Subject: Step feeder for our M4 screwdriving stations

Hello,

We build benchtop assembly stations with automatic screwdrivers and sell about 300 a year. Each needs an enclosed vibratory step feeder that takes loose screws and sends them one at a time, shank first, to the driver. Our operators now place screws by hand, and they can't keep up.

The screw is an ISO 7045 pan head, M4 x 16, head 8 mm, 2.2 g. We need 25 a minute on demand, and never two at once. One fill should be at least 1,000 screws. The operator tops up by hand, without tools and without stopping the line.

The feeder stands on the bench between other equipment, so everything that we connect or operate, apart from filling, must be at one short end. It may take up 550 x 380 mm and be 500 mm high. Two people carry it, so 50 kg empty is the limit. People sit next to it: no more than 75 dB(A) at 1 m. It runs two shifts, 4,000 hours a year.

It has to fit what we have:
- dry, unoiled air at 6 bar, ending in a G1/4 male fitting
- 100 to 240 V mains on a standard IEC C13 lead
- the driver's hose, 12 mm outside and 9 mm bore
- 24 V PNP signals on M12 A-coded five-pin plugs, one each for the driver, the station and the driver's own sensor, which reports that a screw has arrived

Guards over the drives must need a tool and keep their screws when they come off, as EN ISO 14120 asks. After a stop or a power cut the air must vent, and nothing may move again until somebody presses start.

We can pay about 6,000 euros each.

Regards,
Purchasing, assembly stations

---

**What 25 screws a minute asks for**

One screw every 2.4 s is slow. The hard part is doing it six million times a year (25 x 60 x 4,000) without a jam or a double. I split the work into three stations: a lift that brings up a few screws, a rail that hangs them by their heads in a queue, and an escapement that lets one go. Only the last must keep time with the driver, because the queue buffers the others.

**Steps that drop what lies badly**

Three moving steps rise between four fixed ones. Each step is about 90 mm wide and 10 mm thick, so mostly screws that lie lengthwise stay on it. The steps are 60 mm apart in height and the stroke is 75 mm, which leaves 7.5 mm of overtravel at each end. Each step's top is bevelled at 28° and the whole lift leans back 15°, so a screw rolls off backwards down 43°. The bevel drops 5.3 mm across the step, so the overtravel still clears it by 2.2 mm.

A motor and crank could drive this, but a crank's force climbs without limit near its dead centres, just where a wedged screw would sit. An air cylinder simply stalls, and air is there anyway. A 25 mm bore gives 0.6 x π x 25²/4 = 295 N. The moving parts weigh about 2 kg, and I allow for 4 kg of screws, which makes 60 N. At 100 mm/s a double stroke takes 1.5 s.

The steps are aluminium, milled and black anodised, with hardened tool steel bars on top where the screws rub. Acetal skids under the bars stand 0.2 mm proud and reduce the 0.5 mm gap between steps to 0.3 mm. They are cheap to replace.

The hopper holds about a litre: with the moving steps up, a section of roughly 110 cm² below a level 300 mm above the bench, times 9 cm. A thousand screws are 2.2 kg, or 0.28 litres of solid steel, so they fit even if they pack to only 30%.

**A rail that shakes and a bench that doesn't**

The rail's slot is 4.4 mm wide for a 4 mm shank, which leaves each head a land of 1.8 mm on both sides. Milled from solid, it would be a narrow groove 18 mm deep and 327 mm long that I couldn't grind after hardening. So I make two tool steel halves, ground flat, with a ground 4.4 mm shim between them.

The rail and its carrier come to about 2 kg. They shake by ±0.35 mm at 55 Hz, along a line that rises at 20°. The vertical acceleration is 0.35 mm x sin 20° x (2π x 55)² = 14 m/s², more than gravity, so the screws hop forward. On a plain base this mass would push on the frame with 2 kg x 0.35 mm x (2π x 55)² = 84 N. A base ten times as heavy would calm it, but 20 kg is too much out of 50. Instead, a counterweight of the same mass swings the opposite way, and an electromagnet between the two pulls them together.

Each mass stands on four spring steel leaves, 22 x 0.8 mm with 34 mm free. One leaf gives E b t³/L³ = 59 N/mm, so four give 236 N/mm and 2 kg resonates at 55 Hz. The bending stress is 3 E t x 0.35/L² = 150 MPa. Hardened strip bears about 500 MPa in reversed bending, or half that where the clamps fret it, so this is low enough for some 800 million cycles a year.

An air jet blows lying screws off the rail and onto a return chute. Where the chute meets its slanted side wall, the valley falls at only 25°, so both are lined with UHMW polyethylene. A strip 0.4 mm above the heads keeps queued screws from climbing on each other. A laser sensor stops the lift when the queue is full.

**One screw, and a closed door behind it**

A hardened slide crosses the end of the rail with a notch 6 mm deep. When a shank sits at the bottom of the notch, the next one still stands 2 mm outside the slide, because the heads touch at 8 mm. The slide carries one screw 28 mm forward, its flank holds the queue back, and a ramp pushes the head out over the drop hole.

Blowing straight into that hole would fail. The hole is 15 mm wide, 177 mm², while the gap round a head in the 9 mm hose is only 13 mm², so the air would leave upwards. The slide therefore draws a shutter over the funnel as it goes home. With 0.06 mm of play round a 16 mm mouth, the leak is about 3 mm². The slotted spring pin that moves the shutter opens to its free size where it leaves the slide, 4.4 to 4.6 mm by ISO 8752. It wouldn't enter a 4.3 mm hole, so the shutter's is 4.7 mm. Below the funnel, the screw turns toward the outlet in a steel tube bent to a 50 mm radius, since a hose might flatten there.

**Frame, hood and price**

At 300 a year and 6,000 euros I avoid tooling. If a drawn hood's tool cost 60,000 euros, it would add 200 euros to each machine in the first year. So the frame is flat aluminium plate milled to outline, a 15 mm base and a 20 mm upright. Vibrator and escapement hang on the same upright, which keeps the rail lined up with the slide. The sheet parts are laser cut and bent. Cylinders, guide rails, valves, fittings, sensors and power supply are bought.

The hood is 1.5 mm stainless sheet with 20 mm of foam inside. It is also the guard, and two people carry the machine by its grips. An interlocked hood would need a switch and still couldn't carry the weight without screws. I use four long hexagon rods in the corners, undone from above with a nut driver once the lid is off. They stay in the hood. The loose polycarbonate lid gives access for filling.

**Order of assembly**

The upright goes on the base first. Lift, vibrator and escapement are each built and set on the bench, then bolted in. Two height screws set the rail 0.5 mm above the slide. Hopper, deck, cover strip, valves, control box, feed hose and panel follow, then hood and lid.

**Check against the brief**

- Size: met for the machine itself. 495 of 550 mm over the grip and the air valve's knob, before plugs and hoses, 340 of 380 mm wide, 448 of 500 mm to the top of the handle. Whether plugs and hoses can bend away within the 55 mm left has to be worked out.
- Mass: met by estimate, at 40 kg. The pieces may add up to 43 kg, so the first machine gets weighed.
- 25 a minute: to be tested. Slide travel and settling take 1.1 s of the 2.4 s, and the rest is for the drop and the hose.
- Never two at once: the notch takes one, and a sensor under the funnel reports a second. To be tested.
- 1,000 screws, filled by hand while running: met for the volume. The hopper's right side is cut low for the return chute, so a full load also covers the chute's foot; whether returned screws still slide back then is to be tested.
- One short end: met for air, mains, signals, hose and buttons.
- Interfaces: met. G1/4 port, C14 inlet with a supply for 100 to 240 V, push-in 12 mm outlet, three M12 sockets with 24 V PNP signals. Cylinders and valves of this kind are greased for life, so dry, unoiled air suits them.
- 75 dB(A): to be tested. The hood is notched round the panel and the air set, and sound will leave there.
- 4,000 hours: the springs have margin; wear of rails and skids is to be tested, and so is that of cylinders and valves, as the slide alone makes six million cycles a year.
- Guards: met for the hood, missed for the smaller guards inside it, whose ordinary screws come away and must give way to captive ones. The lift guard's sides reach round the side plates, and a captive screw that still stood out on the inside would hold it there. So the screws have to draw back into sleeves, and between that guard and the control box there are only 16.5 mm for sleeve, head and key. How they fit has to be worked out. The lid has no interlock, so a hand can reach the moving steps. Their gaps admit no finger, but the rule is to press stop before reaching in, and this needs a risk assessment. The lid must be held down by captive screws as well, and the M4 screws poured in through a chute too narrow and too long for a hand to reach the steps. Its size has to be worked out from EN ISO 13857, and some noise will leave through it. Whether a thousand screws run through without bridging, and spread out below, is to be tested.
- Stop: to be tested for the air and the magnet, missed for the lift. A relay that holds itself vents the air without help from the software, and only the start button brings it back. The lift then sinks under its own weight, so it needs a clamp that a spring closes when the air goes; room for it has to be found. The software is still to be written, and a stop shouldn't rest on it, so the magnet's driver is fed through the same relay and loses its current with the valves. The relay then carries 0.33 A for the magnet and 0.25 A for the valves, 0.58 A in all.
- Price: not costed. Untooled parts, bought units and air drives serve it, but every part has to be priced against the 6,000 euros before release.

Two more weak spots. The magnet is my own design, wound and stacked for this job, so its force needs proving. The locating pins rely on 0.014 to 0.032 mm of interference, which a poor batch of pins could lose, so each batch has to be measured before pressing.

The model that follows doesn't yet have the captive screws for lid and smaller guards, the filling chute or the lift's clamp. They all concern your operators' safety, so I won't release it for building until every one is in.

design.py (build123d, millimetres) builds the pieces and their assembly, and ends with product, the parts list, where each made piece names the folder of its shop programs. Its other words: bodies: what moves as one, the first standing still; joins: how the copies of a body hold; joints: a tree, each at 0 in the pose drawn; after: joints that move first; holds_by: the pair that keeps a setting, or hand, or load; loose: taken away before the rest moves; stops: copies that meet at the end of a range; loops: pins that close a linkage; order: each copy with the way it comes from, and how far; show: about six seconds of the product at work; comes_out: pulls right out; bends: pressed aside as the other moves; carries: the load of its use; yearly: how many are made in a year; spec: the ratings, loads, sizes and flows of such a product; drives: what moves each axis; tools: tool points with their payload; harnesses: wires and cables with their ends, holds and runs, cut to length. Part 1 of 6:

FILE: design.py
"""Enclosed step feeder for M4 screws: hood, step lift, vibrating rail, escapement, air set and control box."""

import math
from typing import NamedTuple

from build123d import *


# ---------------------------------------------------------------- sizes

# The work: pan head screws ISO 7045 M4
WORK_D, WORK_HEAD, WORK_HEAD_H = 4, 8, 3.1
WORK_L = 16
QUEUE, QUEUE_PITCH = 19, WORK_HEAD + 0.1

# Hood and lid: they hold in the noise, and have no interlock
HOOD_L, HOOD_W, HOOD_R = 480, 340, 21.5
HOOD_Z, RIM_Z = 25, 405
SHEET_T = 1.5  # stainless sheet; but for the hood's corners, bends have an inside radius of one thickness
STEEL_T = 2  # steel sheet
BLANK_R = 2  # the corners of sheet that hands and tubes pass
FOAM_T = 20
LID_L, LID_W, LID_T, LID_R, LID_CHAMFER = 473, 333, 5, 18, 0.5
LID_Z = RIM_Z - 1 - LID_T
LID_LIFT, HOOD_LIFT = 90, 500
HANDLE_SPAN, HANDLE_D, HANDLE_H, HANDLE_R = 84, 18, 35, 16
GRIP_W, GRIP_H, GRIP_Z = 96, 55, 208
GRIP_CUT_W, GRIP_CUT_H, GRIP_CUT_R = 88, 47, 2
NOTCH_PLAY, NOTCH_R, FOAM_NOTCH_Z = 2, 6, 168  # the right end clears the connection panel and the air niche
SEAM_Y = 80  # the shell's weld lies on the right end, clear of the grip
TAB_X, TAB_W, TAB_LEG, TAB_T, TAB_HOLE = 193, 50, 20, 2, 8.5  # tabs that seat the hood, with play for the welding
TAB_HOLES, TAB_EAR = 64, 13  # one ear of each takes a pin, the other a screw in the hood's corner
HOOD_THREAD, HOOD_STUD, HOOD_POINT, HOOD_SCREW_TURNS = 6, 16, 2, 13  # the point finds its thread from 2 aside
HOOD_SCREW_FLATS, HOOD_SCREW_L, HOOD_SCREW_END = 8, 335, 7.5  # the screw ends 25 under the lid
CORNER_FOAM_Z, CORNER_FOAM_HOLE = (55, 360), 9
CORNER_PAD_H, CORNER_PAD_T = LID_Z - CORNER_FOAM_Z[1], 4
HOOD_PIN_D, HOOD_PIN_H, HOOD_PIN_NOSE, HOOD_PIN_TIP = 7, 11, 7, 1  # the nose finds its hole from 3.75 aside
FOAM_PLAY = 1  # round tabs and grips
ROOM_X = HOOD_L / 2 - SHEET_T - FOAM_T
ROOM_Y = HOOD_W / 2 - SHEET_T - FOAM_T

# Frame
FOOT_D, FOOT_H = 25, 20
FOOT_THREAD, FOOT_STUD = 6, 12
FEET = [(x, side * y) for x, y in ((-143, 150), (50, 150), (195, 115)) for side in (-1, 1)]
BASE_L, BASE_W, BASE_R = 470, 330, 17
BASE_T, BASE_CHAMFER, HEAD_HOLE = 15, 1, 9
BASE_TOP = FOOT_H + BASE_T
DECK_X, DECK_Y, DECK_Z, DECK_T, DECK_R = (-8, 112), 57.5, 324, 10, 3
DECK_SCREWS, KNOB_HOLE, PASS_HOLE = (20, 95), 20, 13
KERB_X, KERB_W, KERB_H, KERB_HOLES, BEAM_WAY = (26, 108), 10, 12, 68, (16, 7)  # the kerb along its front edge
LEDGE_X, LEDGE_Y, LEDGE_R = 157, 93, 6  # the deck runs on behind the escapement
GUARD_X, GUARD_Y, GUARD_TOP = (-195, -10), 57.5, 345
GUARD_Z = DECK_Z - STEEL_T
GUARD_SCREWS, SMALL_GUARD_SCREW = (-184, -113, -25), -79
MILL_R = 6.5  # milled inside corners

# Upright and dowels
UPRIGHT_X, UPRIGHT_Y, UPRIGHT_T = (-195, 189), 109, 20
UPRIGHT_MID, UPRIGHT_BACK = UPRIGHT_Y + UPRIGHT_T / 2, UPRIGHT_Y + UPRIGHT_T
UPRIGHT_STEP, UPRIGHT_LOW = DECK_X[0] - 7, 292  # where it steps down to the deck; its top under the slide cylinder
UPRIGHT_SCREW_X, UPRIGHT_PITCH = -170, 110
UPRIGHT_SCREWS = [UPRIGHT_SCREW_X + UPRIGHT_PITCH * k for k in range(4)]
DOWEL_D, DOWEL_L, DOWEL_PRESS = 5, 20, 4.98  # an undersize dowel reamer gives the press fit
DOWEL_OUT, DOWEL_SLIP = 8, 5.03  # how far a pin stands out of the piece that it is pressed into, and the seat that slips over it
DIAMOND_LAND, PULL_THREAD, PULL_DEPTH = 1, 3, 6

# Rail
RAIL_X, RAIL_Y, RAIL_Z = (-163, 164), 46, 328  # the heads ride at RAIL_Z
RAIL_T, RAIL_H, SHIM_H = 8, 32, 14
SLOT = WORK_D + 0.4
LAND = (WORK_HEAD - SLOT) / 2
RAIL_HALF = SLOT / 2 + RAIL_T
RAIL_BOLT_Z = SHIM_H / 2 - RAIL_H
RAIL_SCREWS, RAIL_BOLTS = (-5, 25, 55), (-150, -90, 134)  # into the carrier and into nuts
TROUGH_END, SHED_END = -68, 48
SHED_R = 2  # against quench cracks
FLANK_END, FLANK_TAPER = -10, 13
TROUGH_ANGLE, FLANK_ANGLE, CREST = 30, 45, 0.5  # front and rear flank, and the flat on top of each
STRIP_X, STRIP_T, STRIP_H = (37, 142), 3, 11
STRIP_Z = WORK_HEAD_H + 0.4
STRIP_LEAD, STRIP_RISE, STRIP_HOLES = (41, 47), 1, 16  # the ends and the rise of its lead-in
PLOUGH_L, PLOUGH_ANGLE, PLOUGH_R, TOE_L, TOE_Z = 24, 35, 6, 13, 1.5  # its nose is bent back across the rear rail
HOLDER_X, HOLDER_Z, HOLDER_T, HOLDER_UNDER = (76, 108), (-13, 13), 8, STRIP_Z + 1.5
HOLDER_END, JACK_X, JACK_THREAD, JACK_L = 121, 117, 4, 16  # its lug for the jack screw, which is sealed with varnish
HOLDER_SCREWS, HOLDER_SCREWS_Z = (92, 108), -7
SET_TRAVEL = 2  # of the slots that set the strip's height and, before the rail goes on, the magnet's gap
SHOE_Z, SHOE_T, SHOE_LEDGE, SHOE_HOLES = (1 - RAIL_H, -1), 6, -15, 27
HOLDER_Y = (-RAIL_HALF - SHOE_T - HOLDER_T, -RAIL_HALF - SHOE_T)
JET_X, JET_H, JET_D = 2, 6, 1.5
NOZZLE_X, NOZZLE_Y, NOZZLE_L = (-9, 13), 58, 30
NOZZLE_SCREWS_X, NOZZLE_SCREWS = 8, (8, 20)
AIRWAY_D, PORT_L = 3, 6  # drilled passages and their M5 ports
EYE_X, EYE_Y, EYE_L, EYE_T, EYE_HOLES, EYE_BACK = 49, 69.5, 20, 10.8, 25.4, 14
JET_KNOB = (82, 86)
JET_TUBE_AT = (-31, 99)  # the nozzle's tube comes up through the back guard
JET_THROTTLE_L, JET_THROTTLE_Z, JET_THROTTLE_HOLES = 44, -16, 28
EYE_HOLE, EYE_SLOT = (EYE_X - 10, EYE_Y + 32), 6  # for its cable

# Step lift. Its frame leans back: z is the stroke, y runs through the stack, the origin is the top step's front edge
LEAN = 15
LIFT_X, LIFT_Y, LIFT_Z = -119, 26.2, 340.5
STEP_W, SIDE_T = 90, 6
CHEEK_Y, CHEEK_Z = 3, 350
CHEEK_KNEE, CHEEK_LOW, CHEEK_FRONT, CHEEK_R = -63, 222, -143, 10
SILL_Y = -129  # down to here the right cheek lies level with the chute
CHEEK_END, CHEEK_END_R = RAIL_Z + 10, 3.5  # the left cheek behind the rail
RAIL_WAY_Z, RAIL_WAY_R = RAIL_Z - RAIL_H - 5, 4  # the notch in the right one
SHANK_ROOM_Y, SHANK_ROOM_Z = 27, (RAIL_Z - 4, RAIL_Z + 3, CHEEK_Z - 4)  # there it lets a crosswise screw pass

# Steps, carriage, guides and drive
STEPS, STEP_T, STEP_GAP, RISE, STROKE = 3, 10, 0.5, 60, 75
STEP_PITCH = STEP_T + STEP_GAP
OVERRUN = (STROKE - RISE) / 2  # 2.2 more than the drop across a bar
BAR_W, BAR_H, BAR_BEVEL, BAR_RECESS, BAR_HOLES = STEP_W - 2 * STEP_GAP, 9.5, 28, 7, 50
SKID_T, SKID_PROUD = 3, 0.2
CAP_H = BAR_H + SKID_T
FIXED_H, FIXED_SCREWS = 72, (-15, -55)
MOVING_H, MOVING_SCREWS_Z = 106, -94
COMB_X, COMB_T, COMB_TOP, COMB_SCREWS = 26, 12, -163, (12, 58)
PLATE_T = 12
COMB_SEAT, COMB_PLAY = 1, 0.1  # each comb lies in a groove of the carriage
DATUM_H, DATUM_W = 2.5, 16  # the shoulders that rails and left block lie against
CARRIAGE_W, CARRIAGE_Y, CARRIAGE_Z = 88, 11, (-302, -130)
ARM_W, ARM_L, ARM_R, ARM_PITCH = 40, 74, 12, 12
GUIDE_L, GUIDE_W, GUIDE_H, GUIDE_PITCH, GUIDE_Z = 150, 15, 10, 40, -209  # mini rail 15
GUIDE_SCREWS, GUIDE_PLATE_HOLES = 4, 100
BLOCK_L, BLOCK_W, BLOCK_H, BLOCK_HOLES = 58.8, 32, 16, 25  # mini block 15, long
GUIDE_Y = CARRIAGE_Y + PLATE_T + BLOCK_H
DATUM_X = (BLOCK_W / 2 - COMB_X, BLOCK_W / 2 - COMB_X + DATUM_W)
NIPPLE_Z, NIPPLE_AXIS, GREASE_THREAD = 13, 4, 12
RAM_Y, JOINT_L, BRACKET_W = 73, 24, 44
CROSS_W, CROSS_T, CROSS_Z, CROSS_HOLES, CROSS_END_HOLES = 30, 20, 305, 44, 14
WINDOW_D, SWITCH_SLOT, LIFT_SWITCH_L, LIFT_SWITCH_Z = 24, (100, 20), 22, 24
PANE_Y, PANE_Z, PANE_T, PANE_R, PANE_SLOT = (8, 106), (37, 180), 3, 4, 6  # the guard over the right cheek's windows
PANE_SCREWS = [(16, 110), (66, 172), (92, 82)]

# Hopper and return chute
HOPPER_X = (LIFT_X - STEP_W / 2 - SIDE_T, LIFT_X + STEP_W / 2 + SIDE_T)
HOPPER_FRONT, HOPPER_Z = -145, 195
HOPPER_RIM, HOPPER_EAR, HOPPER_BACK = 328, 365, 20
EAR_FOOT, EAR_CREST, EAR_R = 50, 26, 10
WING_Y, WING_ANGLE, WING_L, WING_R = -118, 49, 183, 8
CHUTE_Y, CHUTE_Z, CHUTE_SLOPE, CHUTE_W, CHUTE_L, CHUTE_FLANGE = 34, 308.5, 32, 138, 174, 20
CHUTE_GAP = 1  # its upper edge keeps off the shaking rail

# Their floor and fastenings, and the guard under them
CHUTE_SIDE, CHUTE_TIP = 22, 18  # what its slanted edge leaves of its right and lower ones
CHUTE_SCREWS, CHUTE_SCREWS_Z = (-55, -140), -12
LINER_T = 1  # the valley of chute and wing runs at a friction under 0.33; steel on the liners has about 0.15
FLOOR_SLOPE, FLOOR_LAP, FLOOR_LIP = 30, 3, 16
APRON_Z, APRON_LEG, APRON_SCREWS = (BASE_TOP + HOOD_PIN_H + 1, HOPPER_Z - 1), 32, (70, 175)
FRONT_SCREWS_Y = -130
HOPPER_SCREWS = [(FRONT_SCREWS_Y, 170), (5, 180), (-5, 280)]  # in the left cheek; the right one has only the first

# Vibrator, about the middle of its underside
VIB_X, VIB_H, VIB_W = 35, 86, 48
SPRING_SPAN, SPRING_Z, SPRING_LEAN, SPRING_Y = 140, 50, 20, 13
LEAF_W, LEAF_T, LEAF_FREE, LEAF_HOLES = 22, 0.8, 34, 11  # four leaves give 236 N/mm: 55 Hz with each mass of 2 kg
CLAMP_H, CLAMP_T, LEAF_SHIM_T = 14, 4, 0.5
PACK_T = 2 * LEAF_T + LEAF_SHIM_T
CLAMP_AT = (LEAF_FREE + CLAMP_H) / 2
SEAT_T, SOLE_T, SWING_ROOM = 18, 12, 3
SOLE_SCREWS, SOLE_HOLES = (-30, 46), 28
THROW = 0.35
CARRIER_Z, EAR_X, EAR_GAP = 66, (-56, 38), 2
SHOULDER_Z, LUG_ROOM_Z = CARRIER_Z - 5, CARRIER_Z - 13  # the counterweight under the carrier, and under its lug
LEAF_ROOM_X = -69  # at both ends it stays over 1.2 from the rail's leaves, which come 0.6 nearer
COIL_SADDLE = (-40, 53)
FENCE_X = (EAR_X[0] + MILL_R, EAR_X[1] - MILL_R)
HOLLOW_R = 8.5
CORE_X, CORE_Z, CORE_W, CORE_T, CORE_LEG, CORE_L = -32, 37, 42, 14, 7, 28  # EI 42 laminations
CORE_SEAT, POCKET_Z = (CORE_X, CORE_X + CORE_LEG - 0.5), CORE_Z - 10
AIR_GAP = 1
ARMATURE_X = CORE_X + CORE_L + AIR_GAP
ARMATURE_HOLDER_L, GAP_SCREWS_X, GAP_HOLES = 20, 12, 11
BOBBIN_L, BOBBIN_TUBE, BOBBIN_W, BOBBIN_T, BOBBIN_PLAY, COIL_W = 20, 16.4, 27, 1, 0.2, 26.4
TRIM_X, TRIM_Z, TRIM_T, TRIM_HOLES = (-45, 55), (27, 60), 20, 86
COIL_TURNS, COIL_WIRE, COIL_AMPS = 560, 0.35, 0.33  # 7.6 ohms; pulses of 0.7 A
MOUNT_X, MOUNT_Y, MOUNT_T, MOUNT_R = (-50, 70), -26, 25, 6
MOUNT_HOLES, MOUNT_TRAVEL = 90, 2
REST_SIZE, REST_GAP, REST_HOLES = (32, 16, 12), 5, 20  # the jack blocks under the mount
TUBE_WAY_L, TUBE_WAY_W, TUBE_WAY_Y = 70, 20, 42  # four air tubes rise through the mount

# Escapement, about the point where the rail's slot meets the slide
ESC_X = RAIL_X[1] + 1
BODY_X, BODY_Y, BODY_Z = (-22, 24), (-42, 32), (-36, 4)
PLUG_AT, PLUG_D, PLUG_H, PLUG_CHAMFER, PLUG_KEY = (-4.5, -24), 15, 4, 0.5, 4
PLUG_THREAD, PLUG_L, PLUG_SOCKET, PLUG_PILOT = 10, 7.5, 3, 4.1
COVER_T, COVER_END, STOP_T, END_T = 8, 23, 8, 6
COVER_Z = (BODY_Z[1], BODY_Z[1] + COVER_T)
COVER_HOLES, COVER_HOLES_Y = 10, 17
TOP_X, TOP_Y, TOP_T, TOP_R = (-20, 11), (-21, 64), 4, 3  # the top plate
TONGUE_Y, TONGUE_T, TONGUE_HOLES, TONGUE_HOLES_Y = -10, 2, 19, -16
TAIL_X, TAIL_Y, TAIL_HOLES = -43, 43, 22  # both screws stand beside the cylinder
STOP_THREAD, STOP_L, STOP_Z = 8, 16, (-24, 1)  # the stop screw, and the stop plate, which keeps away from the sensor
STOP_SCREWS_X, STOP_SCREWS_Z = 12, 4.5  # to each side of the stop screw, one high and one low
DROP = (-2, -26.5)  # the funnel's axis; its mouth reaches under the whole notch
MANIFOLD_X, MANIFOLD_Y, MANIFOLD_T, BLAST_Z = 42, -10, 22, -47
RISER, RISER_TURN = (34, -20), 65  # the slide's return air comes up here
BLAST_L, BLAST_H, BLAST_T, BLAST_PORTS, BLAST_HOLES = 32, 38, 12, 15, 18  # the blast throttle ends beside the cylinder
BAR_SENSOR_L, BAR_SENSOR_W, BAR_SENSOR_HOLES, BAR_SENSOR_TAIL = 37, 7.5, 18, 22.5
SENSING_X, SENSING_D, FREE_ZONE = 15.5, 5, 4  # its face, and the room without metal before it

# Slide, funnel, stand and hose
SLIDE_W, SLIDE_H, SLIDE_Y, SLIDE_PLAY, SLIDE_STROKE = 16, 20, (-13, 31), 0.1, 28
SLIDE_TOP = -0.5  # the heads step down from the rail
SLIDE_BEVEL, SHED_ANGLE = 4, 30  # depth of the slide's bevel; it and the drop hole's lead-in stand this far off plumb
CHANNEL_Z, CHANNEL_R, HEAD_ROOM, BAY_X, BAY_R = -SLIDE_H - SLIDE_PLAY, 1, 10, 6, 8.5
NOTCH_L, NOTCH_LEAD, SLIDE_CHAMFER = (WORK_HEAD + WORK_D) / 2, 3, 1.2
TEE_NECK, TEE_HEAD, TEE_R = (3, 5), (3.5, 8.2), 0.2  # depth and width of the slide's T-slot
COUPLING_FLATS, COUPLING_NECK, COUPLING_PLAY = 8, 4, 0.1
COUPLING_STUD, COUPLING_HEAD = 8, 3
SHIM_RINGS, SHIM_RING_T = 2, 0.5  # between rod and coupling; a stack of 0.5 to 1.5, in steps of 0.1, lines the notch up with the rail
RIB_X, RIB_END, RIB_TOP, RIB_R = 12.5, COVER_END - 1, 10.3, 1  # each end of the slide's rib stops 1 short of a sensor
FLAG_X, FLAG_Z = 2 * SENSING_X - RIB_X, RIB_TOP - SENSING_D  # the rib overhangs, to cover the sensor's face
SPACER_L, SPACER_W = 30, 13
RAMP_T, RAMP_X, RAMP_Y, RAMP_LEAD, RAMP_ANGLE = 4, (WORK_HEAD + 0.3, -0.8), -10, 5, 22  # it would wedge only above a friction of 0.67
RAMP_SCREWS_X, RAMP_SCREWS = 5, (-29, -36.5)
END_TOP, END_SCREWS = BODY_Z[1] + 2, [(-15, -20), (-15, -30), (17, -30)]  # a key reaches them under the deck
SHUTTER_X, SHUTTER_Y, SHUTTER_T, SHUTTER_R, SHUTTER_HOLE = (-13, 15), (-39, 13), 2.5, 4, 15.5
SHUTTER_PLAY, SHUTTER_SIDE = 0.06, 0.2  # in its height, where air leaks past, and in its width
DRIVER_AT, DRIVER_IN, DRIVER_HOLE, DRIVER_WAY = (10.5, 8.5), 8.5, 4.7, 5  # the slide's pin that moves it
SPRING_PIN_D, SPRING_PIN_L, SPRING_PIN_WALL, SPRING_PIN_CHAMFER, SPRING_PIN_SLOT = 4, 24, 0.8, 0.75, 0.48
SPRING_PIN_FREE = 4.5  # it opens to 4.4 to 4.6 where it leaves the slide
SHANK_WAY = ((0, RAMP_Y - WORK_D), (-6.5, DROP[1]))  # the wall that leads from the notch to the drop hole
DROP_LEAD_D, MOUTH_D, MOUTH_L, FUNNEL_D, FUNNEL_PLAY, SOCKET_L = 20, 15, 8, 16, 0.06, 4
FLANGE_D, FLANGE_T, LEAD_IN, LEAD_ANGLE = 25, 2, 1, 30
GALLERY_D, GALLERY_W, BLAST_JET_D = 14, 5, 2
SEAL_BORE, SEAL_CORD, SEAL_ROOT, SEAL_W, SEAL_SPAN = 13, 1.5, 13.6, 2, 10  # O-rings, squeezed by a fifth
STAND_Y, STAND_T, STAND_HOLES, STAND_DOWELS = -6, 20, 30, 11
BODY_SCREWS, BODY_DOWELS = [(10, 22), (-6, 22)], [(-16, 18), (18.5, 2)]
MANIFOLD_SCREWS, MANIFOLD_SCREWS_Y = (-16.5, 19), -36.5
HOSE_D, HOSE_BORE, HOSE_Z = 12, 9, 100
BEND_R, BEND_LEG, UNION_D, UNION_L, UNION_STOP = 50, 25, 20, 38, 2
COLLAR_X, COLLAR_W, COLLAR_H, COLLAR_SLIT = (-18, 28), 20, 18, 2
COLLAR_SCREWS, PINCH_X = (13, 23), -12
RING_TAIL, RING_H, RING_Z, RING_TURN = 28, 16, -60, 110

# Connection panel, air set and control box
AIR_BAR = 6
PANEL_Y, PANEL_Z, PANEL_T, PANEL_R, PANEL_PITCH = (-135, 58), (21, 160), 3, 5, 55
PANEL_X = BASE_L / 2 + PANEL_T
INLET_AT, SWITCH_AT, START_AT, STOP_AT = (-106, 74), (-66, 74), (42, 138), (12, 138)
SIGNALS_AT = [(-28, 74), (12, 62), (42, 62)]  # screwdriver, station, and the ring sensor at the far end of the hose
INLET_CUT, SWITCH_CUT = (27.5, 32), (22.2, 30.2)  # IEC 60320 C14 with fuse; two-pole rocker
SWITCH_EASE = 0.2  # the rocker's snaps need a longer cut-out in a panel this thick
INLET_PINS, INLET_TAIL = [(-7, 3), (7, 3), (0, 7)], 32  # live, neutral, earth
SWITCH_PINS, SWITCH_TAIL = [(x, y) for x in (0, 10) for y in (-5.5, 5.5)], 26
SOCKET_TAIL, SOCKET_HOLE, CONTACT_CIRCLE = 19, 16.2, 5  # M12 A-coded, IEC 61076-2-101
PUSH_THREAD, PUSH_HOLE, PUSH_D, PUSH_TRAVEL, PUSH_DEPTH, PUSH_TAIL = 16, 16.2, 12, 2.5, 26, 33  # push buttons
PUSH_PINS = {"NC": (-4, 0), "NO": (0, 0), "C": (4, 0), "A": (0, -4), "K": (0, 4)}  # the last two are the lamp's
BULKHEAD_HOLE, AIR_AXIS, AIR_REACH, AIR_PORT_L = 20.2, 16, 25, 13
SHUT_OFF_W, SHUT_OFF_L, SHUT_OFF_NECK = 22, 28, 2
HASP_Y, HASP_W, SHACKLE_D, SHACKLE_Z = (12, 14), 14, 7, SHUT_OFF_L + 14  # the shut-off valve takes a padlock
DUMP_X, DUMP_Z, DUMP_W, DUMP_H, DUMP_SCREW, DUMP_COIL_W, DUMP_COIL_L = 165, 140, 36, 32, 13, 22, 34
REGULATOR_X, REGULATOR_Y, REGULATOR_Z, REGULATOR_W, REGULATOR_NECK = 215, 92, 160, 40, 28  # a cup 30 high goes under its drain
NICHE_Y, NICHE_H = (58.5, 141), 205
NICHE_SCREWS = (20, 70)
HANGER_L, HANGER_H, HANGER_SCREWS = 55, 44, (15, 35)  # the regulator's bracket
VALVES_AT, VALVE_PITCH, VALVE_H, VALVE_PORT, VALVE_NOSE = (30, 78), 16, 24, 8, 54
ISLAND_L, ISLAND_W, ISLAND_H, EXHAUST_Y = 88, 50, 20, 17
ISLAND_SCREW, VALVE_SCREW = (38, 8.5), (4, 19)  # each has a second one across the middle
BOX_X, BOX_Y, BOX_W, BOX_H = (-45, 234.5), -68, 130, 70
TRAY_SCREWS, TRAY_HOLES = (78, 215), 100
SKIRT_Z, BOX_SCREWS, BOX_SCREWS_Z = BOX_H - 19, (-30, 140), BOX_H - 12
VENTS, VENT_PITCH, VENT_SLOT = 10, 10, (36, 2.5)
STUD_D, STANDOFF_D = 4, 4.2  # holes for what is pressed into the sheet
BOARD_X, BOARD_W, BOARD_T, STANDOFF_H = 17, 110, 1.6, 8
TRIMMERS, TRIMMER_SLOT = [(-22, -13), (-22, -21)], (13, 5)  # throw and frequency of the rail
BOARD_HOLE_D, BOARD_PITCH = 3.2, 50
BOARD_HOLES = [(0, 0), *[(x * BOARD_PITCH, y * BOARD_PITCH) for x in (-1, 1) for y in (-1, 1)]]
PSU_AT, PSU_SIZE, PSU_HOLES = (135, -19), (99, 82, 30), (74, 62)
TERMINALS_AT, TERMINAL_W, TERMINAL_PITCH, TERMINAL_H = (40, -14), 15, 9.5, 19.5
EARTH_AT, BOND_AT, COVER_BOND_AT, LUG_T = (170, 40), (-52, 46), (170, 15), 0.8  # earth studs in tray, panel and cover
GROMMET_X, GROMMET_Z, GROMMET_HOLE = (-24, 30, 112, 76), 38, 20
SADDLE_L, SADDLE_W, SADDLE_H, SADDLE_SCREW, TIE_PAD_W = 22, 10, 6, 9, 19
STAND_SADDLE, TIE_PAD_X, TIE_PAD_Z, MAINS_PAD, PANEL_PAD_Z = (10, 34), 165, 42, (212, -32), 18

# Standard parts
PITCH = {3: 0.5, 4: 0.7, 5: 0.8, 6: 1, 8: 1.25, 10: 1, 12: 1.5}  # ISO 261; M10 and M12 are fine
TAP_DRILL = {3: 2.5, 4: 3.3, 5: 4.2, 6: 5, 8: 6.8, 10: 9, 12: 10.5}
CLINCH = {4: (5.4, 7.9)}  # hole and body of a self-clinching nut
RELIEF = {4: (3, 1.5), 6: (4.6, 2), 10: (8.5, 2)}  # diameter and length of the groove behind a thread
REAM_STOCK = 0.2
CLEAR = {3: 3.4, 4: 4.5, 5: 5.5, 6: 6.6, 8: 9}
COUNTERBORE = {3: 6.5, 4: 8, 5: 10, 6: 11, 8: 15}
CAP, BUTTON, SUNK, PAN, HEX = "ISO4762", "ISO7380", "ISO10642", "ISO7045", "ISO4017"
HEADS = {  # diameter, height, key
    CAP: {3: (5.5, 3, 2.5), 4: (7, 4, 3), 5: (8.5, 5, 4), 6: (10, 6, 5), 8: (13, 8, 6)},
    BUTTON: {4: (7.6, 2.2, 2.5), 5: (9.5, 2.75, 3)},
    SUNK: {3: (6.72, 1.86, 2), 4: (8.96, 2.48, 2.5), 5: (11.2, 3.1, 3)},
    PAN: {3: (5.6, 2.4, 3), 4: (8, 3.1, 4.4)},
    HEX: {5: (8, 3.5, 8)},
}
WASHERS = {4: (4.3, 9, 0.8), 5: (5.3, 10, 1), 6: (6.4, 12, 1.6), 8: (8.4, 16, 1.6)}
M4_NUT, M5_NUT, THIN_M8_NUT, TOOTHED_T = (4, 7, 3.2), (5, 8, 4.7), (8, 13, 4), 0.5
G18, G18_PITCH, G14, G14_PITCH = 9.73, 0.907, 13.16, 1.337  # ISO 228 pipe threads


class Ram(NamedTuple):
    """An ISO 21287 compact cylinder."""
    bore: float
    stroke: float
    side: float
    length: float
    holes: float
    screw: int
    rod: float
    rod_out: float
    rod_thread: int

    @property
    def thrust(self):
        """In newtons."""
        return round(AIR_BAR / 10 * math.pi * self.bore ** 2 / 4)


class Fitting(NamedTuple):
    """A push-in fitting: straight it is `height` high; as an elbow its tube lies at `axis` and ends at `reach`."""
    tube: float
    thread: float
    thread_l: float
    body: float
    height: float
    axis: float
    reach: float


LIFT_RAM = Ram(25, STROKE, 39.5, 39 + STROKE, 26, 5, 10, 6, 6)
SLIDE_RAM = Ram(16, SLIDE_STROKE, 29, 35 + SLIDE_STROKE, 18, 4, 8, 4.5, 4)
RAM_CAP = 12  # each end cap has a port in its middle
COUPLING_COLLAR = BODY_Y[1] + END_T - SLIDE_RAM.rod_out - SHIM_RINGS * SHIM_RING_T - SLIDE_Y[1]
COUPLING_GROOVE = (COUPLING_COLLAR, COUPLING_COLLAR + TEE_NECK[0] + COUPLING_PLAY)
SMALL = Fitting(4, 5, 4, 10, 16.7, 12, 18.5)
LARGE = Fitting(6, G18, 6, 13, 19, 14, 21)
TUBE_BORE = {4: 2.5, 6: 4}

# ---------------------------------------------------------------- places

UP, DOWN, LEFT, RIGHT, FRONT, BACK = (0, 0, 1), (0, 0, -1), (-1, 0, 0), (1, 0, 0), (0, -1, 0), (0, 1, 0)
ON_FLOOR = (Align.CENTER, Align.CENTER, Align.MIN)
HANGING = (Align.CENTER, Align.CENTER, Align.MAX)
CUT = Mode.SUBTRACT


def sin(degrees):
    return math.sin(math.radians(degrees))


def cos(degrees):
    return math.cos(math.radians(degrees))


def tan(degrees):
    return math.tan(math.radians(degrees))


def span(ends):
    return ends[1] - ends[0]


def middle(ends):
    return (ends[0] + ends[1]) / 2


def about(width, centre=0):
    return centre - width / 2, centre + width / 2


def row(count, pitch):
    return [(k - (count - 1) / 2) * pitch for k in range(count)]


def facing(at, way, across=None):
    """A place whose z points along `way` and whose x points along `across`."""
    return Plane(origin=at, x_dir=across or (BACK if way[0] else RIGHT), z_dir=way).location


def point(place, x=0, y=0, z=0):
    return [round(v, 3) for v in (place * Pos(x, y, z)).position]


def heading(place, way=UP):
    return [round(v, 6) for v in (place * Pos(*way)).position - place.position]


def chute_height(y):
    return CHUTE_Z - (CHUTE_Y - y) * tan(CHUTE_SLOPE)


def spring_point(end, out, along):
    """x and z of a point `out` in the way of the throw and `along` up the springs at the left (-1) or right (1) end."""
    return (end * SPRING_SPAN / 2 + out * cos(SPRING_LEAN) - along * sin(SPRING_LEAN),
            SPRING_Z + out * sin(SPRING_LEAN) + along * cos(SPRING_LEAN))


PIN_SUNK = Pos(0, 0, DOWEL_OUT - DOWEL_L)

BASE = Pos(0, 0, FOOT_H)
UPRIGHT = Pos(0, UPRIGHT_MID, BASE_TOP)
DECK = Pos(0, UPRIGHT_MID, DECK_Z - DECK_T)
CABLE_SLOT = (about(EYE_SLOT, EYE_HOLE[0]), (EYE_HOLE[1] + EYE_SLOT / 2 - UPRIGHT_MID, UPRIGHT_T / 2), (0, DECK_T))
KERB = Pos(middle(KERB_X), DECK_Y + KERB_W / 2, DECK_Z)
BEAM_TUNNEL = (about(BEAM_WAY[0], EYE_X - middle(KERB_X)), about(KERB_W), (0, BEAM_WAY[1]))
GUARD = Pos(GUARD_X[0], GUARD_Y, GUARD_Z)
LID = Pos(0, 0, LID_Z)
HANDLE = LID * Pos(0, 0, LID_T)
TABS = [Rot(0, 0, turn) * Pos(x, HOOD_W / 2 - SHEET_T, BASE_TOP) for turn in (0, 180) for x in (-TAB_X, TAB_X)]
TAB_EAR_Y = TAB_EAR / 2 - TAB_LEG
HOOD_PINS, HOOD_THREADS = ([tab * Pos(way * (-1) ** k * TAB_HOLES / 2, TAB_EAR_Y) for k, tab in enumerate(TABS)] for way in (1, -1))
HOOD_WASHERS = [place * Pos(0, 0, TAB_T) for place in HOOD_THREADS]
HOOD_SCREWS = [place * Pos(0, 0, WASHERS[HOOD_THREAD][2]) for place in HOOD_WASHERS]
UPRIGHT_PINS = [UPRIGHT * Pos(middle(pair), 0, 0) * PIN_SUNK for pair in (UPRIGHT_SCREWS[:2], UPRIGHT_SCREWS[2:])]
CORNERS = [Location((x * ROOM_X, y * ROOM_Y, CORNER_FOAM_Z[0]), (0, 0, 90 * k)) for k, (x, y) in enumerate(((1, 1), (-1, 1), (-1, -1), (1, -1)))]
GRIPS = [Rot(0, 0, turn) * facing((HOOD_L / 2, 0, GRIP_Z), RIGHT) for turn in (180, 0)]

LIFT = Location((LIFT_X, LIFT_Y, LIFT_Z), (-LEAN, 0, 0))
SIDE_PLATES = [Pos(x, 0, BASE_TOP) for x in (HOPPER_X[0], HOPPER_X[1] - SIDE_T)]
FIXED_STEPS = [LIFT * Pos(0, STEP_T / 2 - 2 * k * STEP_PITCH, -k * RISE - CAP_H) for k in range(STEPS + 1)]
MOVING_STEPS = [step * Pos(0, -STEP_PITCH, -RISE - OVERRUN) for step in FIXED_STEPS[:STEPS]]
SKIDS = FIXED_STEPS + MOVING_STEPS
STEP_BARS = [skid * Pos(0, 0, SKID_T) for skid in SKIDS]
COMBS = [LIFT * Pos(x, CARRIAGE_Y, CARRIAGE_Z[0]) for x in (-COMB_X, COMB_X)]
CARRIAGE = LIFT * Pos(0, CARRIAGE_Y + PLATE_T / 2, middle(CARRIAGE_Z))
ARM = LIFT * Pos(0, CARRIAGE_Y, CARRIAGE_Z[1])
GUIDE_PLATE = LIFT * Pos(0, GUIDE_Y + PLATE_T / 2, GUIDE_Z)
GUIDES = [LIFT * facing((x, GUIDE_Y, GUIDE_Z), FRONT, UP) for x in (-COMB_X, COMB_X)]
BLOCKS = [guide * Pos(-STROKE / 2, 0, 0) for guide in GUIDES]
GREASE_PORT = facing((BLOCK_L / 2, 0, NIPPLE_Z), RIGHT)  # in a block's upper end cap
NIPPLES = [runner * GREASE_PORT * Rot(0, 0, turn) for runner, turn in zip(BLOCKS, (0, 180))]  # each points at its cheek
GREASE_PLUGS = [nipple * facing((STEP_W / 2 + SIDE_T - COMB_X, 0, NIPPLE_AXIS), RIGHT) for nipple in NIPPLES]
FLOATING_JOINT = LIFT * Pos(0, RAM_Y, CARRIAGE_Z[1] - JOINT_L)
LIFT_CYLINDER = FLOATING_JOINT * Pos(0, 0, -LIFT_RAM.rod_out - LIFT_RAM.length)
CYLINDER_BRACKET = LIFT_CYLINDER * Pos(0, 0, -PLATE_T / 2)
LIFT_PORTS = [LIFT_CYLINDER * facing((0, LIFT_RAM.side / 2, z), BACK) for z in (RAM_CAP / 2, LIFT_RAM.length - RAM_CAP / 2)]
LIFT_SWITCHES = [LIFT_CYLINDER * facing((LIFT_RAM.side / 2, 0, z), RIGHT, way) for z, way in ((LIFT_SWITCH_Z, UP), (LIFT_RAM.length - LIFT_SWITCH_Z, DOWN))]
TUBE_WINDOWS = [port * Pos(0, 0, SMALL.axis) for port in LIFT_PORTS]
SWITCH_WINDOW = LIFT_CYLINDER * Pos(0, 0, LIFT_RAM.length / 2)
PANE = facing((HOPPER_X[1], 0, 0), RIGHT)  # its x is the machine's y, its y the height
PANE_WAYS = [(round(window.position.Y), round(window.position.Z)) for window in (*TUBE_WINDOWS, SWITCH_WINDOW)]
CROSS_BARS = [Pos(LIFT_X, CHEEK_FRONT + CROSS_W / 2, BASE_TOP), Pos(LIFT_X, UPRIGHT_Y - CROSS_W / 2, BASE_TOP),
              facing((LIFT_X, UPRIGHT_Y, CROSS_Z), FRONT)]

HOPPER = Pos(LIFT_X, HOPPER_FRONT, HOPPER_Z)
HOPPER_FLOOR = Pos((STEP_BARS[STEPS] * Pos(0, -STEP_T / 2, BAR_H)).position)
CHUTE = Location((HOPPER_X[1], CHUTE_Y, CHUTE_Z), (CHUTE_SLOPE, 0, 0))
WING = facing((HOPPER_X[1], WING_Y, HOPPER_Z), (sin(WING_ANGLE), -cos(WING_ANGLE), 0), (cos(WING_ANGLE), sin(WING_ANGLE), 0))

RAIL = Pos(0, RAIL_Y, RAIL_Z)
QUEUED = [RAIL * Pos(RAIL_X[1] - WORK_HEAD / 2 - k * QUEUE_PITCH, 0, 0) for k in range(QUEUE)]
FLANK_H = (RAIL_T - LAND - CREST) * tan(FLANK_ANGLE)
SHOE_X = (HOLDER_X[0], HOLDER_END)
SHOE_REBATE = (SHOE_X, HOLDER_Y, (SHOE_LEDGE, SHOE_Z[1]))
HOLDER_REBATE = (SHOE_X, (HOLDER_Y[1], -STRIP_T / 2), (HOLDER_Z[0], HOLDER_UNDER))
JACK_SCREW = RAIL * Pos(JACK_X, middle(HOLDER_Y), SHOE_LEDGE + JACK_L)
NOZZLE = Pos(JET_X, NOZZLE_Y, DECK_Z)
NOZZLE_PORT = NOZZLE * facing((0, NOZZLE_L, JET_H), BACK, LEFT)
RAIL_SENSOR = Location((EYE_X, EYE_Y, DECK_Z), (0, 0, -90))
JET_THROTTLE = Pos(*JET_KNOB, DECK_Z - DECK_T)
JET_TUBE_WAY = Pos(*JET_TUBE_AT, GUARD_Z)

VIBRATOR = RAIL * Pos(VIB_X, 0, -RAIL_H - VIB_H)
JACK_BLOCKS = [VIBRATOR * Pos(x, UPRIGHT_Y - RAIL_Y - REST_SIZE[1] / 2, -MOUNT_T - REST_GAP - REST_SIZE[2]) for x in about(MOUNT_HOLES, middle(MOUNT_X))]
# Packs in the order left front, left rear, right front, right rear; z points away from the seat, y up the leaf
PACKS = [VIBRATOR * Location((end * SPRING_SPAN / 2, y, SPRING_Z), (0, -SPRING_LEAN, 0)) * facing((0, 0, 0), (end, 0, 0), (0, end, 0))
         for end in (-1, 1) for y in (-SPRING_Y, SPRING_Y)]
PACK_CARRIES = ["rail", "counterweight", "counterweight", "rail"]
LEAVES = [pack * Pos(0, 0, z) for z in (0, LEAF_T + LEAF_SHIM_T) for pack in PACKS]
PACK_ENDS = [pack * Pos(0, y, 0) for y in (-CLAMP_AT, CLAMP_AT) for pack in PACKS]
LUG = [spring_point(1, out, LEAF_FREE / 2) for out in (-SEAT_T, 0)]  # the underside of the carrier's right spring seat
LUG_X = LUG[0][0] - 4
CORE = VIBRATOR * Pos(CORE_X, 0, CORE_Z)
BOBBIN = CORE * facing((CORE_LEG, 0, CORE_T / 2), RIGHT)
ARMATURE = VIBRATOR * Pos(ARMATURE_X, 0, CORE_Z)
ARMATURE_HOLDER = ARMATURE * Pos(0, 0, CORE_T)
COUNTERWEIGHT_ROOMS = {
    "room between the ears": (EAR_X, about(VIB_W), (SHOULDER_Z, VIB_H - SWING_ROOM)),
    "core seat": ((CORE_SEAT[0], EAR_X[1]), about(VIB_W), (CORE_Z, SHOULDER_Z)),
    "magnet pocket": ((CORE_SEAT[1], EAR_X[1]), about(VIB_W), (POCKET_Z, CORE_Z)),
    "room for the carrier's left end": ((-SPRING_SPAN / 2 - SEAT_T, EAR_X[0]), (-VIB_W / 2, EAR_GAP / 2), (SHOULDER_Z, VIB_H - SWING_ROOM)),
    "room for the carrier's lug": ((EAR_X[1], SPRING_SPAN / 2), (-EAR_GAP / 2, VIB_W / 2), (LUG_ROOM_Z, VIB_H - SWING_ROOM)),
}
LEAF_ROOM = ((-SPRING_SPAN / 2 - SEAT_T, LEAF_ROOM_X), (-VIB_W / 2, EAR_GAP / 2), (CORE_Z, SHOULDER_Z))

ESCAPEMENT = RAIL * Pos(ESC_X, 0, 0)
CHANNEL = ((0, SLIDE_W), BODY_Y, (CHANNEL_Z, BODY_Z[1]))  # the slide runs in it
HEAD_WAY = ((-HEAD_ROOM, 0), (BODY_Y[0], -RAIL_HALF), (SLIDE_TOP, BODY_Z[1]))  # room for the head and the ramp
RIB_WAY = ((RIB_X - 0.5, FLAG_X + 0.5), (BODY_Y[0], COVER_END), (COVER_Z[0], RIB_TOP + 2 * SLIDE_PLAY))  # its roof keeps the slide down
FREE_ZONES = [((RIB_WAY[0][0], BODY_X[1]), (y, y + FREE_ZONE), COVER_Z) for y in (BODY_Y[0], COVER_END - FREE_ZONE)]
STOP_SCREW = ESCAPEMENT * facing((SLIDE_W / 2, SLIDE_Y[0] - SLIDE_STROKE - STOP_L, -SLIDE_H / 2), FRONT)
STOP_NUT = ESCAPEMENT * facing((SLIDE_W / 2, BODY_Y[0] - STOP_T, -SLIDE_H / 2), FRONT)
PLATE_SPACER = Pos(LEDGE_X - SPACER_L / 2, LEDGE_Y + SPACER_W / 2, DECK_Z)
SPACER_H = RAIL_Z + COVER_Z[1] - DECK_Z
SLIDE_CYLINDER = ESCAPEMENT * facing((SLIDE_W / 2, BODY_Y[1] + END_T + SLIDE_RAM.length, -SLIDE_H / 2), FRONT, DOWN)
COUPLING_SHIMS = [SLIDE_CYLINDER * Pos(0, 0, SLIDE_RAM.length + SLIDE_RAM.rod_out + k * SHIM_RING_T) for k in range(SHIM_RINGS)]
SLIDE_COUPLING = COUPLING_SHIMS[-1] * Location((0, 0, SHIM_RING_T), (0, 0, 90))
SLIDE_PORTS = [SLIDE_CYLINDER * facing((0, SLIDE_RAM.side / 2, z), BACK) for z in (RAM_CAP / 2, SLIDE_RAM.length - RAM_CAP / 2)]
SLIDE_SENSORS = [ESCAPEMENT * facing((0, y, middle(COVER_Z)), way) for y, way in ((BODY_Y[0], FRONT), (COVER_END, BACK))]
CLEARING_PLUG = ESCAPEMENT * Pos(*PLUG_AT, COVER_Z[1])
SHUTTER = ESCAPEMENT * Pos(0, 0, BODY_Z[0])
SHUTTER_WAY = (SHUTTER_X, (BODY_Y[0], SHUTTER_Y[1] + 1), (BODY_Z[0], BODY_Z[0] + SHUTTER_T + SHUTTER_PLAY))
SHUTTER_PIN = ESCAPEMENT * Pos(*DRIVER_AT, CHANNEL_Z + DRIVER_IN)
FUNNEL = ESCAPEMENT * Pos(*DROP, BODY_Z[0])
FUNNEL_MOUTH = [((MOUTH_D + LEAD_IN) / 2, 0), ((MOUTH_D - LEAD_IN) / 2, -LEAD_IN), (HOSE_BORE / 2, -MOUTH_L)]
GALLERY_Z = BLAST_Z - BODY_Z[0]
SEALS = [FUNNEL * Pos(0, 0, z) for z in about(SEAL_SPAN, GALLERY_Z)]
BLAST_JETS = [FUNNEL * facing((0, side * GALLERY_D / 2, GALLERY_Z - 1), (0, side, 1)) for side in (-1, 1)]
BODY_PINS = [ESCAPEMENT * Pos(x, y, BODY_Z[0]) * PIN_SUNK for x, y in BODY_DOWELS]
BLAST_PORT = ESCAPEMENT * facing((BODY_X[0], DROP[1], BLAST_Z), LEFT, BACK)
RISER_TOP = ESCAPEMENT * Location((*RISER, BODY_Z[0]), (0, 0, RISER_TURN))
RISER_FOOT = ESCAPEMENT * facing((*RISER, BODY_Z[0] - MANIFOLD_T), DOWN)
HOSE_CLAMP = FUNNEL * Pos(0, 0, -MANIFOLD_T)
HOSE = HOSE_CLAMP * Pos(0, 0, SOCKET_L)
FEED_BEND = Pos(HOSE.position.X, HOSE.position.Y, HOSE_Z + BEND_R + BEND_LEG)
BEND_REACH = BASE_L / 2 - HOSE.position.X
HOSE_UNION = FEED_BEND * Pos(0, 0, UNION_STOP / 2)
RING_SENSOR = HOSE * Location((0, 0, RING_Z), (0, 0, RING_TURN))
BLAST_THROTTLE = facing((LEDGE_X - BLAST_L / 2, UPRIGHT_BACK, DECK_Z - DECK_T / 2), BACK, LEFT)
BLAST_THROTTLE_PORTS = [BLAST_THROTTLE * facing((x, -BLAST_PORTS, 0), DOWN) for x in about(BLAST_PORTS)]

PANEL = facing((PANEL_X, 0, 0), RIGHT)  # its x is the machine's y, its y the height
OUTLET_AT = (RAIL_Y + DROP[1], HOSE_Z)
OUTLET, MAINS_INLET, START_SWITCH, STOP_SWITCH = (PANEL * Pos(*at) for at in (OUTLET_AT, INLET_AT, START_AT, STOP_AT))
SIGNAL_SOCKETS = [PANEL * Pos(*at) for at in SIGNALS_AT]
MAINS_SWITCH = PANEL * Location((*SWITCH_AT, 0), (0, 0, 90))
INLET_TABS = [MAINS_INLET * facing((*pin, -INLET_TAIL), DOWN) for pin in INLET_PINS]
SWITCH_TABS = [MAINS_SWITCH * facing((*pin, -SWITCH_TAIL), DOWN) for pin in SWITCH_PINS]
CONTACTS = [Rot(0, 0, 135 - 90 * k) * Pos(CONTACT_CIRCLE / 2, 0) for k in range(4)] + [Location()]  # of a signal socket, from pin 1
NICHE = Pos(UPRIGHT_X[1], 0, BASE_TOP)
REGULATOR = Location((REGULATOR_X, REGULATOR_Y, REGULATOR_Z), (0, 0, 90))

REGULATOR_BRACKET = REGULATOR * Pos(0, 0, REGULATOR_W / 2)
REGULATOR_OUTLET = REGULATOR * facing((-REGULATOR_W / 2, 0, 0), LEFT)
SHUT_OFF = REGULATOR * facing(((REGULATOR_W + SHUT_OFF_W) / 2 + SHUT_OFF_NECK, SHUT_OFF_W / 2, 0), FRONT)
SHUT_OFF_STUD = facing((-SHUT_OFF_W / 2 - SHUT_OFF_NECK, 0, SHUT_OFF_W / 2), RIGHT)
SHUT_OFF_PORT = facing((0, -SHUT_OFF_W / 2, SHUT_OFF_W / 2), FRONT, UP)
AIR_INLET = SHUT_OFF * SHUT_OFF_PORT
AIR_PORT = facing((AIR_REACH, 0, AIR_AXIS), RIGHT)  # the seat of the inlet's G1/4 port
DUMP_VALVE = facing((DUMP_X, UPRIGHT_Y, DUMP_Z), FRONT)
DUMP_INLET, DUMP_OUTLET, DUMP_EXHAUST = DUMP_PORTS = [
    DUMP_VALVE * facing(at, way) for at, way in (((0, 0, DUMP_H), UP), ((0, -DUMP_W / 2, DUMP_H / 2), FRONT), ((-DUMP_W / 2, 0, DUMP_H / 2), LEFT))]
ISLAND = Pos(*VALVES_AT, BASE_TOP)
ISLAND_PORT = ISLAND * facing((ISLAND_L / 2, 0, ISLAND_H / 2), RIGHT)
SILENCERS = [ISLAND * facing((-ISLAND_L / 2, y, ISLAND_H / 2), LEFT) for y in (-EXHAUST_Y, EXHAUST_Y)]
LIFT_VALVE, JET_VALVE, BLAST_VALVE, SLIDE_VALVE = VALVES = [ISLAND * Pos(x, 0, ISLAND_H) for x in row(4, VALVE_PITCH)]
THROTTLES = [valve * facing((0, y, VALVE_H), UP, way) for valve, way in ((LIFT_VALVE, LEFT), (SLIDE_VALVE, RIGHT)) for y in (-VALVE_PORT, VALVE_PORT)]
ELBOWS = [*LIFT_PORTS, SLIDE_PORTS[0], BLAST_PORT, RISER_TOP, NOZZLE_PORT]
FITTINGS = [SLIDE_PORTS[1], RISER_FOOT, JET_VALVE * Pos(0, 0, VALVE_H), BLAST_VALVE * Pos(0, 0, VALVE_H)]

BOX = Pos(0, BOX_Y, BASE_TOP)
BOARD = BOX * Pos(BOARD_X, 0, STANDOFF_H)
STANDOFFS = [BOARD * Pos(x, y, -STANDOFF_H) for x, y in BOARD_HOLES]
PSU = BOX * Pos(*PSU_AT, STEEL_T)
PSU_TERMINALS = PSU * Pos(*TERMINALS_AT)
EARTH_STUDS = [BOX * Pos(*EARTH_AT, 0), PANEL * facing((*BOND_AT, 0), DOWN), BOX * facing((*COVER_BOND_AT, BOX_H + STEEL_T), DOWN)]
EARTH_FACES = [stud * Pos(0, 0, sheet) for stud, sheet in zip(EARTH_STUDS, (STEEL_T, PANEL_T, STEEL_T))]
# A toothed washer and a nut bond each stud to its sheet. The mains earth lies alone under the tray's nut, the other lugs under lock nuts
EARTH_NUTS = [face * Pos(0, 0, TOOTHED_T + lugs * LUG_T) for face, lugs in zip(EARTH_FACES, (1, 0, 0))]
EARTH_LUGS = [nut * Pos(0, 0, M4_NUT[2]) for nut in EARTH_NUTS]
LOCK_NUTS = [seat * Pos(0, 0, lugs * LUG_T) for seat, lugs in zip(EARTH_LUGS, (4, 1, 1))]
GROMMETS = [BOX * facing((x, BOX_W / 2, GROMMET_Z), BACK) for x in GROMMET_X]
# Saddles for cable ties, on the upright, the escapement and the counterweight; the bundle runs along their x
SADDLES = [facing((x, UPRIGHT_Y, z), FRONT, way) for x, z, way in (
    (-30, 215, DOWN), (-30, 160, UP), (120, 190, DOWN), (120, 140, UP), (128, 232, LEFT), (45, 160, UP), (92, 258, LEFT), (12, 262, LEFT))]
SADDLES += [ESCAPEMENT * facing((*STAND_SADDLE, BODY_Z[0] - STAND_T), DOWN, LEFT), ESCAPEMENT * facing((MANIFOLD_X, DROP[1], BLAST_Z), RIGHT, FRONT)]
SADDLES += [VIBRATOR * facing((COIL_SADDLE[0], VIB_W / 2, COIL_SADDLE[1]), BACK, LEFT)]
TIE_PADS = [BOX * facing((TIE_PAD_X, BOX_W / 2 - STEEL_T, TIE_PAD_Z), FRONT, LEFT), BOX * facing((*MAINS_PAD, STEEL_T), UP, FRONT),
            BOX * facing((TIE_PAD_X, BOX_W / 2, PANEL_PAD_Z), BACK, LEFT)]

# ---------------------------------------------------------------- screws


class Screws(NamedTuple):
    """Like screws. `faces` lie where each enters its thread, z toward the head, which bears `grip` above."""
    standard: str
    d: int
    length: float
    grip: float
    faces: list

    @property
    def seats(self):
        return [face * Pos(0, 0, self.grip) for face in self.faces]


def pattern(place, way, points):
    return [place * facing(at, way) for at in points]


def square(side, z=0):
    return [(x, y, z) for x in about(side) for y in about(side)]


def diagonal(x, y, z=0):
    return [(-x, -y, z), (x, y, z)]


# What is screwed between the side plates, two screws to each end
TIES = ([step * Pos(0, 0, z) for step in FIXED_STEPS for z in FIXED_SCREWS]
        + [GUIDE_PLATE * Pos(0, 0, z) for z in about(GUIDE_PLATE_HOLES)]
        + [CYLINDER_BRACKET * Pos(0, y, 0) for y in about(BRACKET_W / 2)]
        + [bar * Pos(0, y, CROSS_T / 2) for bar in CROSS_BARS for y in about(CROSS_END_HOLES)])
STAND_END = UPRIGHT_Y - RAIL_Y
STAND_PINS = [face * PIN_SUNK for face in pattern(ESCAPEMENT, FRONT, [(x, STAND_END, BODY_Z[0] - STAND_T / 2) for x in about(STAND_DOWELS, middle(BODY_X))])]

SCREWS = {
    "Handle screw": Screws(BUTTON, 5, 16, LID_T + 1, pattern(HANDLE, DOWN, [(x, 0, 0) for x in about(HANDLE_SPAN)])),
    "Upright screw": Screws(CAP, 8, 25, 6.5, pattern(UPRIGHT, DOWN, [(x, 0, 0) for x in UPRIGHT_SCREWS])),
    "Guard screw": Screws(CAP, 5, 12, STEEL_T + 1, [Pos(x, UPRIGHT_MID, GUARD_Z) for x in GUARD_SCREWS]),
    "Small guard screw": Screws(CAP, 4, 10, STEEL_T, [Pos(SMALL_GUARD_SCREW, UPRIGHT_MID, GUARD_Z)]),
    "Deck screw": Screws(CAP, 5, 16, 4.5, pattern(DECK, UP, [(x, 0, 0) for x in DECK_SCREWS])),
    "Kerb screw": Screws(CAP, 3, 16, 8.5, pattern(KERB, UP, [(x, 0, 0) for x in about(KERB_HOLES)])),
    "Nozzle screw": Screws(CAP, 3, 16, 8.5, pattern(NOZZLE, UP, [(NOZZLE_SCREWS_X, y, 0) for y in NOZZLE_SCREWS])),
    "Rail sensor screw": Screws(PAN, 3, 16, EYE_T, pattern(RAIL_SENSOR, UP, [(-EYE_BACK, y, 0) for y in about(EYE_HOLES)])),
    "Jet throttle screw": Screws(CAP, 3, 8, 3, pattern(JET_THROTTLE, DOWN, [(0, y, 0) for y in about(JET_THROTTLE_HOLES)])),
    "Blast throttle screw": Screws(CAP, 3, 16, 9, pattern(BLAST_THROTTLE, UP, [(x, 0, 0) for x in about(BLAST_HOLES)])),
    "Side screw": Screws(SUNK, 5, 16, SIDE_T, [tie * facing((side * STEP_W / 2, 0, 0), (side, 0, 0)) for side in (-1, 1) for tie in TIES]),
    "Cross bar screw": Screws(CAP, 6, 25, 13.5, [bar * Pos(x, 0, 0) for bar in CROSS_BARS for x in about(CROSS_HOLES)]),
    "Bar screw": Screws(SUNK, 3, 16, SKID_T + 4.8, [skid * Pos(x, 0, 0) for skid in SKIDS for x in about(BAR_HOLES)]),
    "Step screw": Screws(SUNK, 5, 20, STEP_T, [step * facing((x, STEP_T / 2, MOVING_SCREWS_Z), FRONT) for step in MOVING_STEPS for x in (-COMB_X, COMB_X)]),
    "Comb screw": Screws(CAP, 5, 16, 5.5, [comb * facing((0, COMB_SEAT, z), BACK) for comb in COMBS for z in COMB_SCREWS]),
    "Block screw": Screws(CAP, 3, 12, 8.7, [face for block in BLOCKS for face in pattern(block, UP, square(BLOCK_HOLES, BLOCK_H))]),
    "Guide screw": Screws(CAP, 3, 12, 5.5, [guide * Pos(x, 0, 0) for x in row(GUIDE_SCREWS, GUIDE_PITCH) for guide in GUIDES]),
    "Arm screw": Screws(CAP, 5, 20, 6.5, pattern(ARM, UP, [(x, PLATE_T / 2, 0) for x in row(3, ARM_PITCH)])),
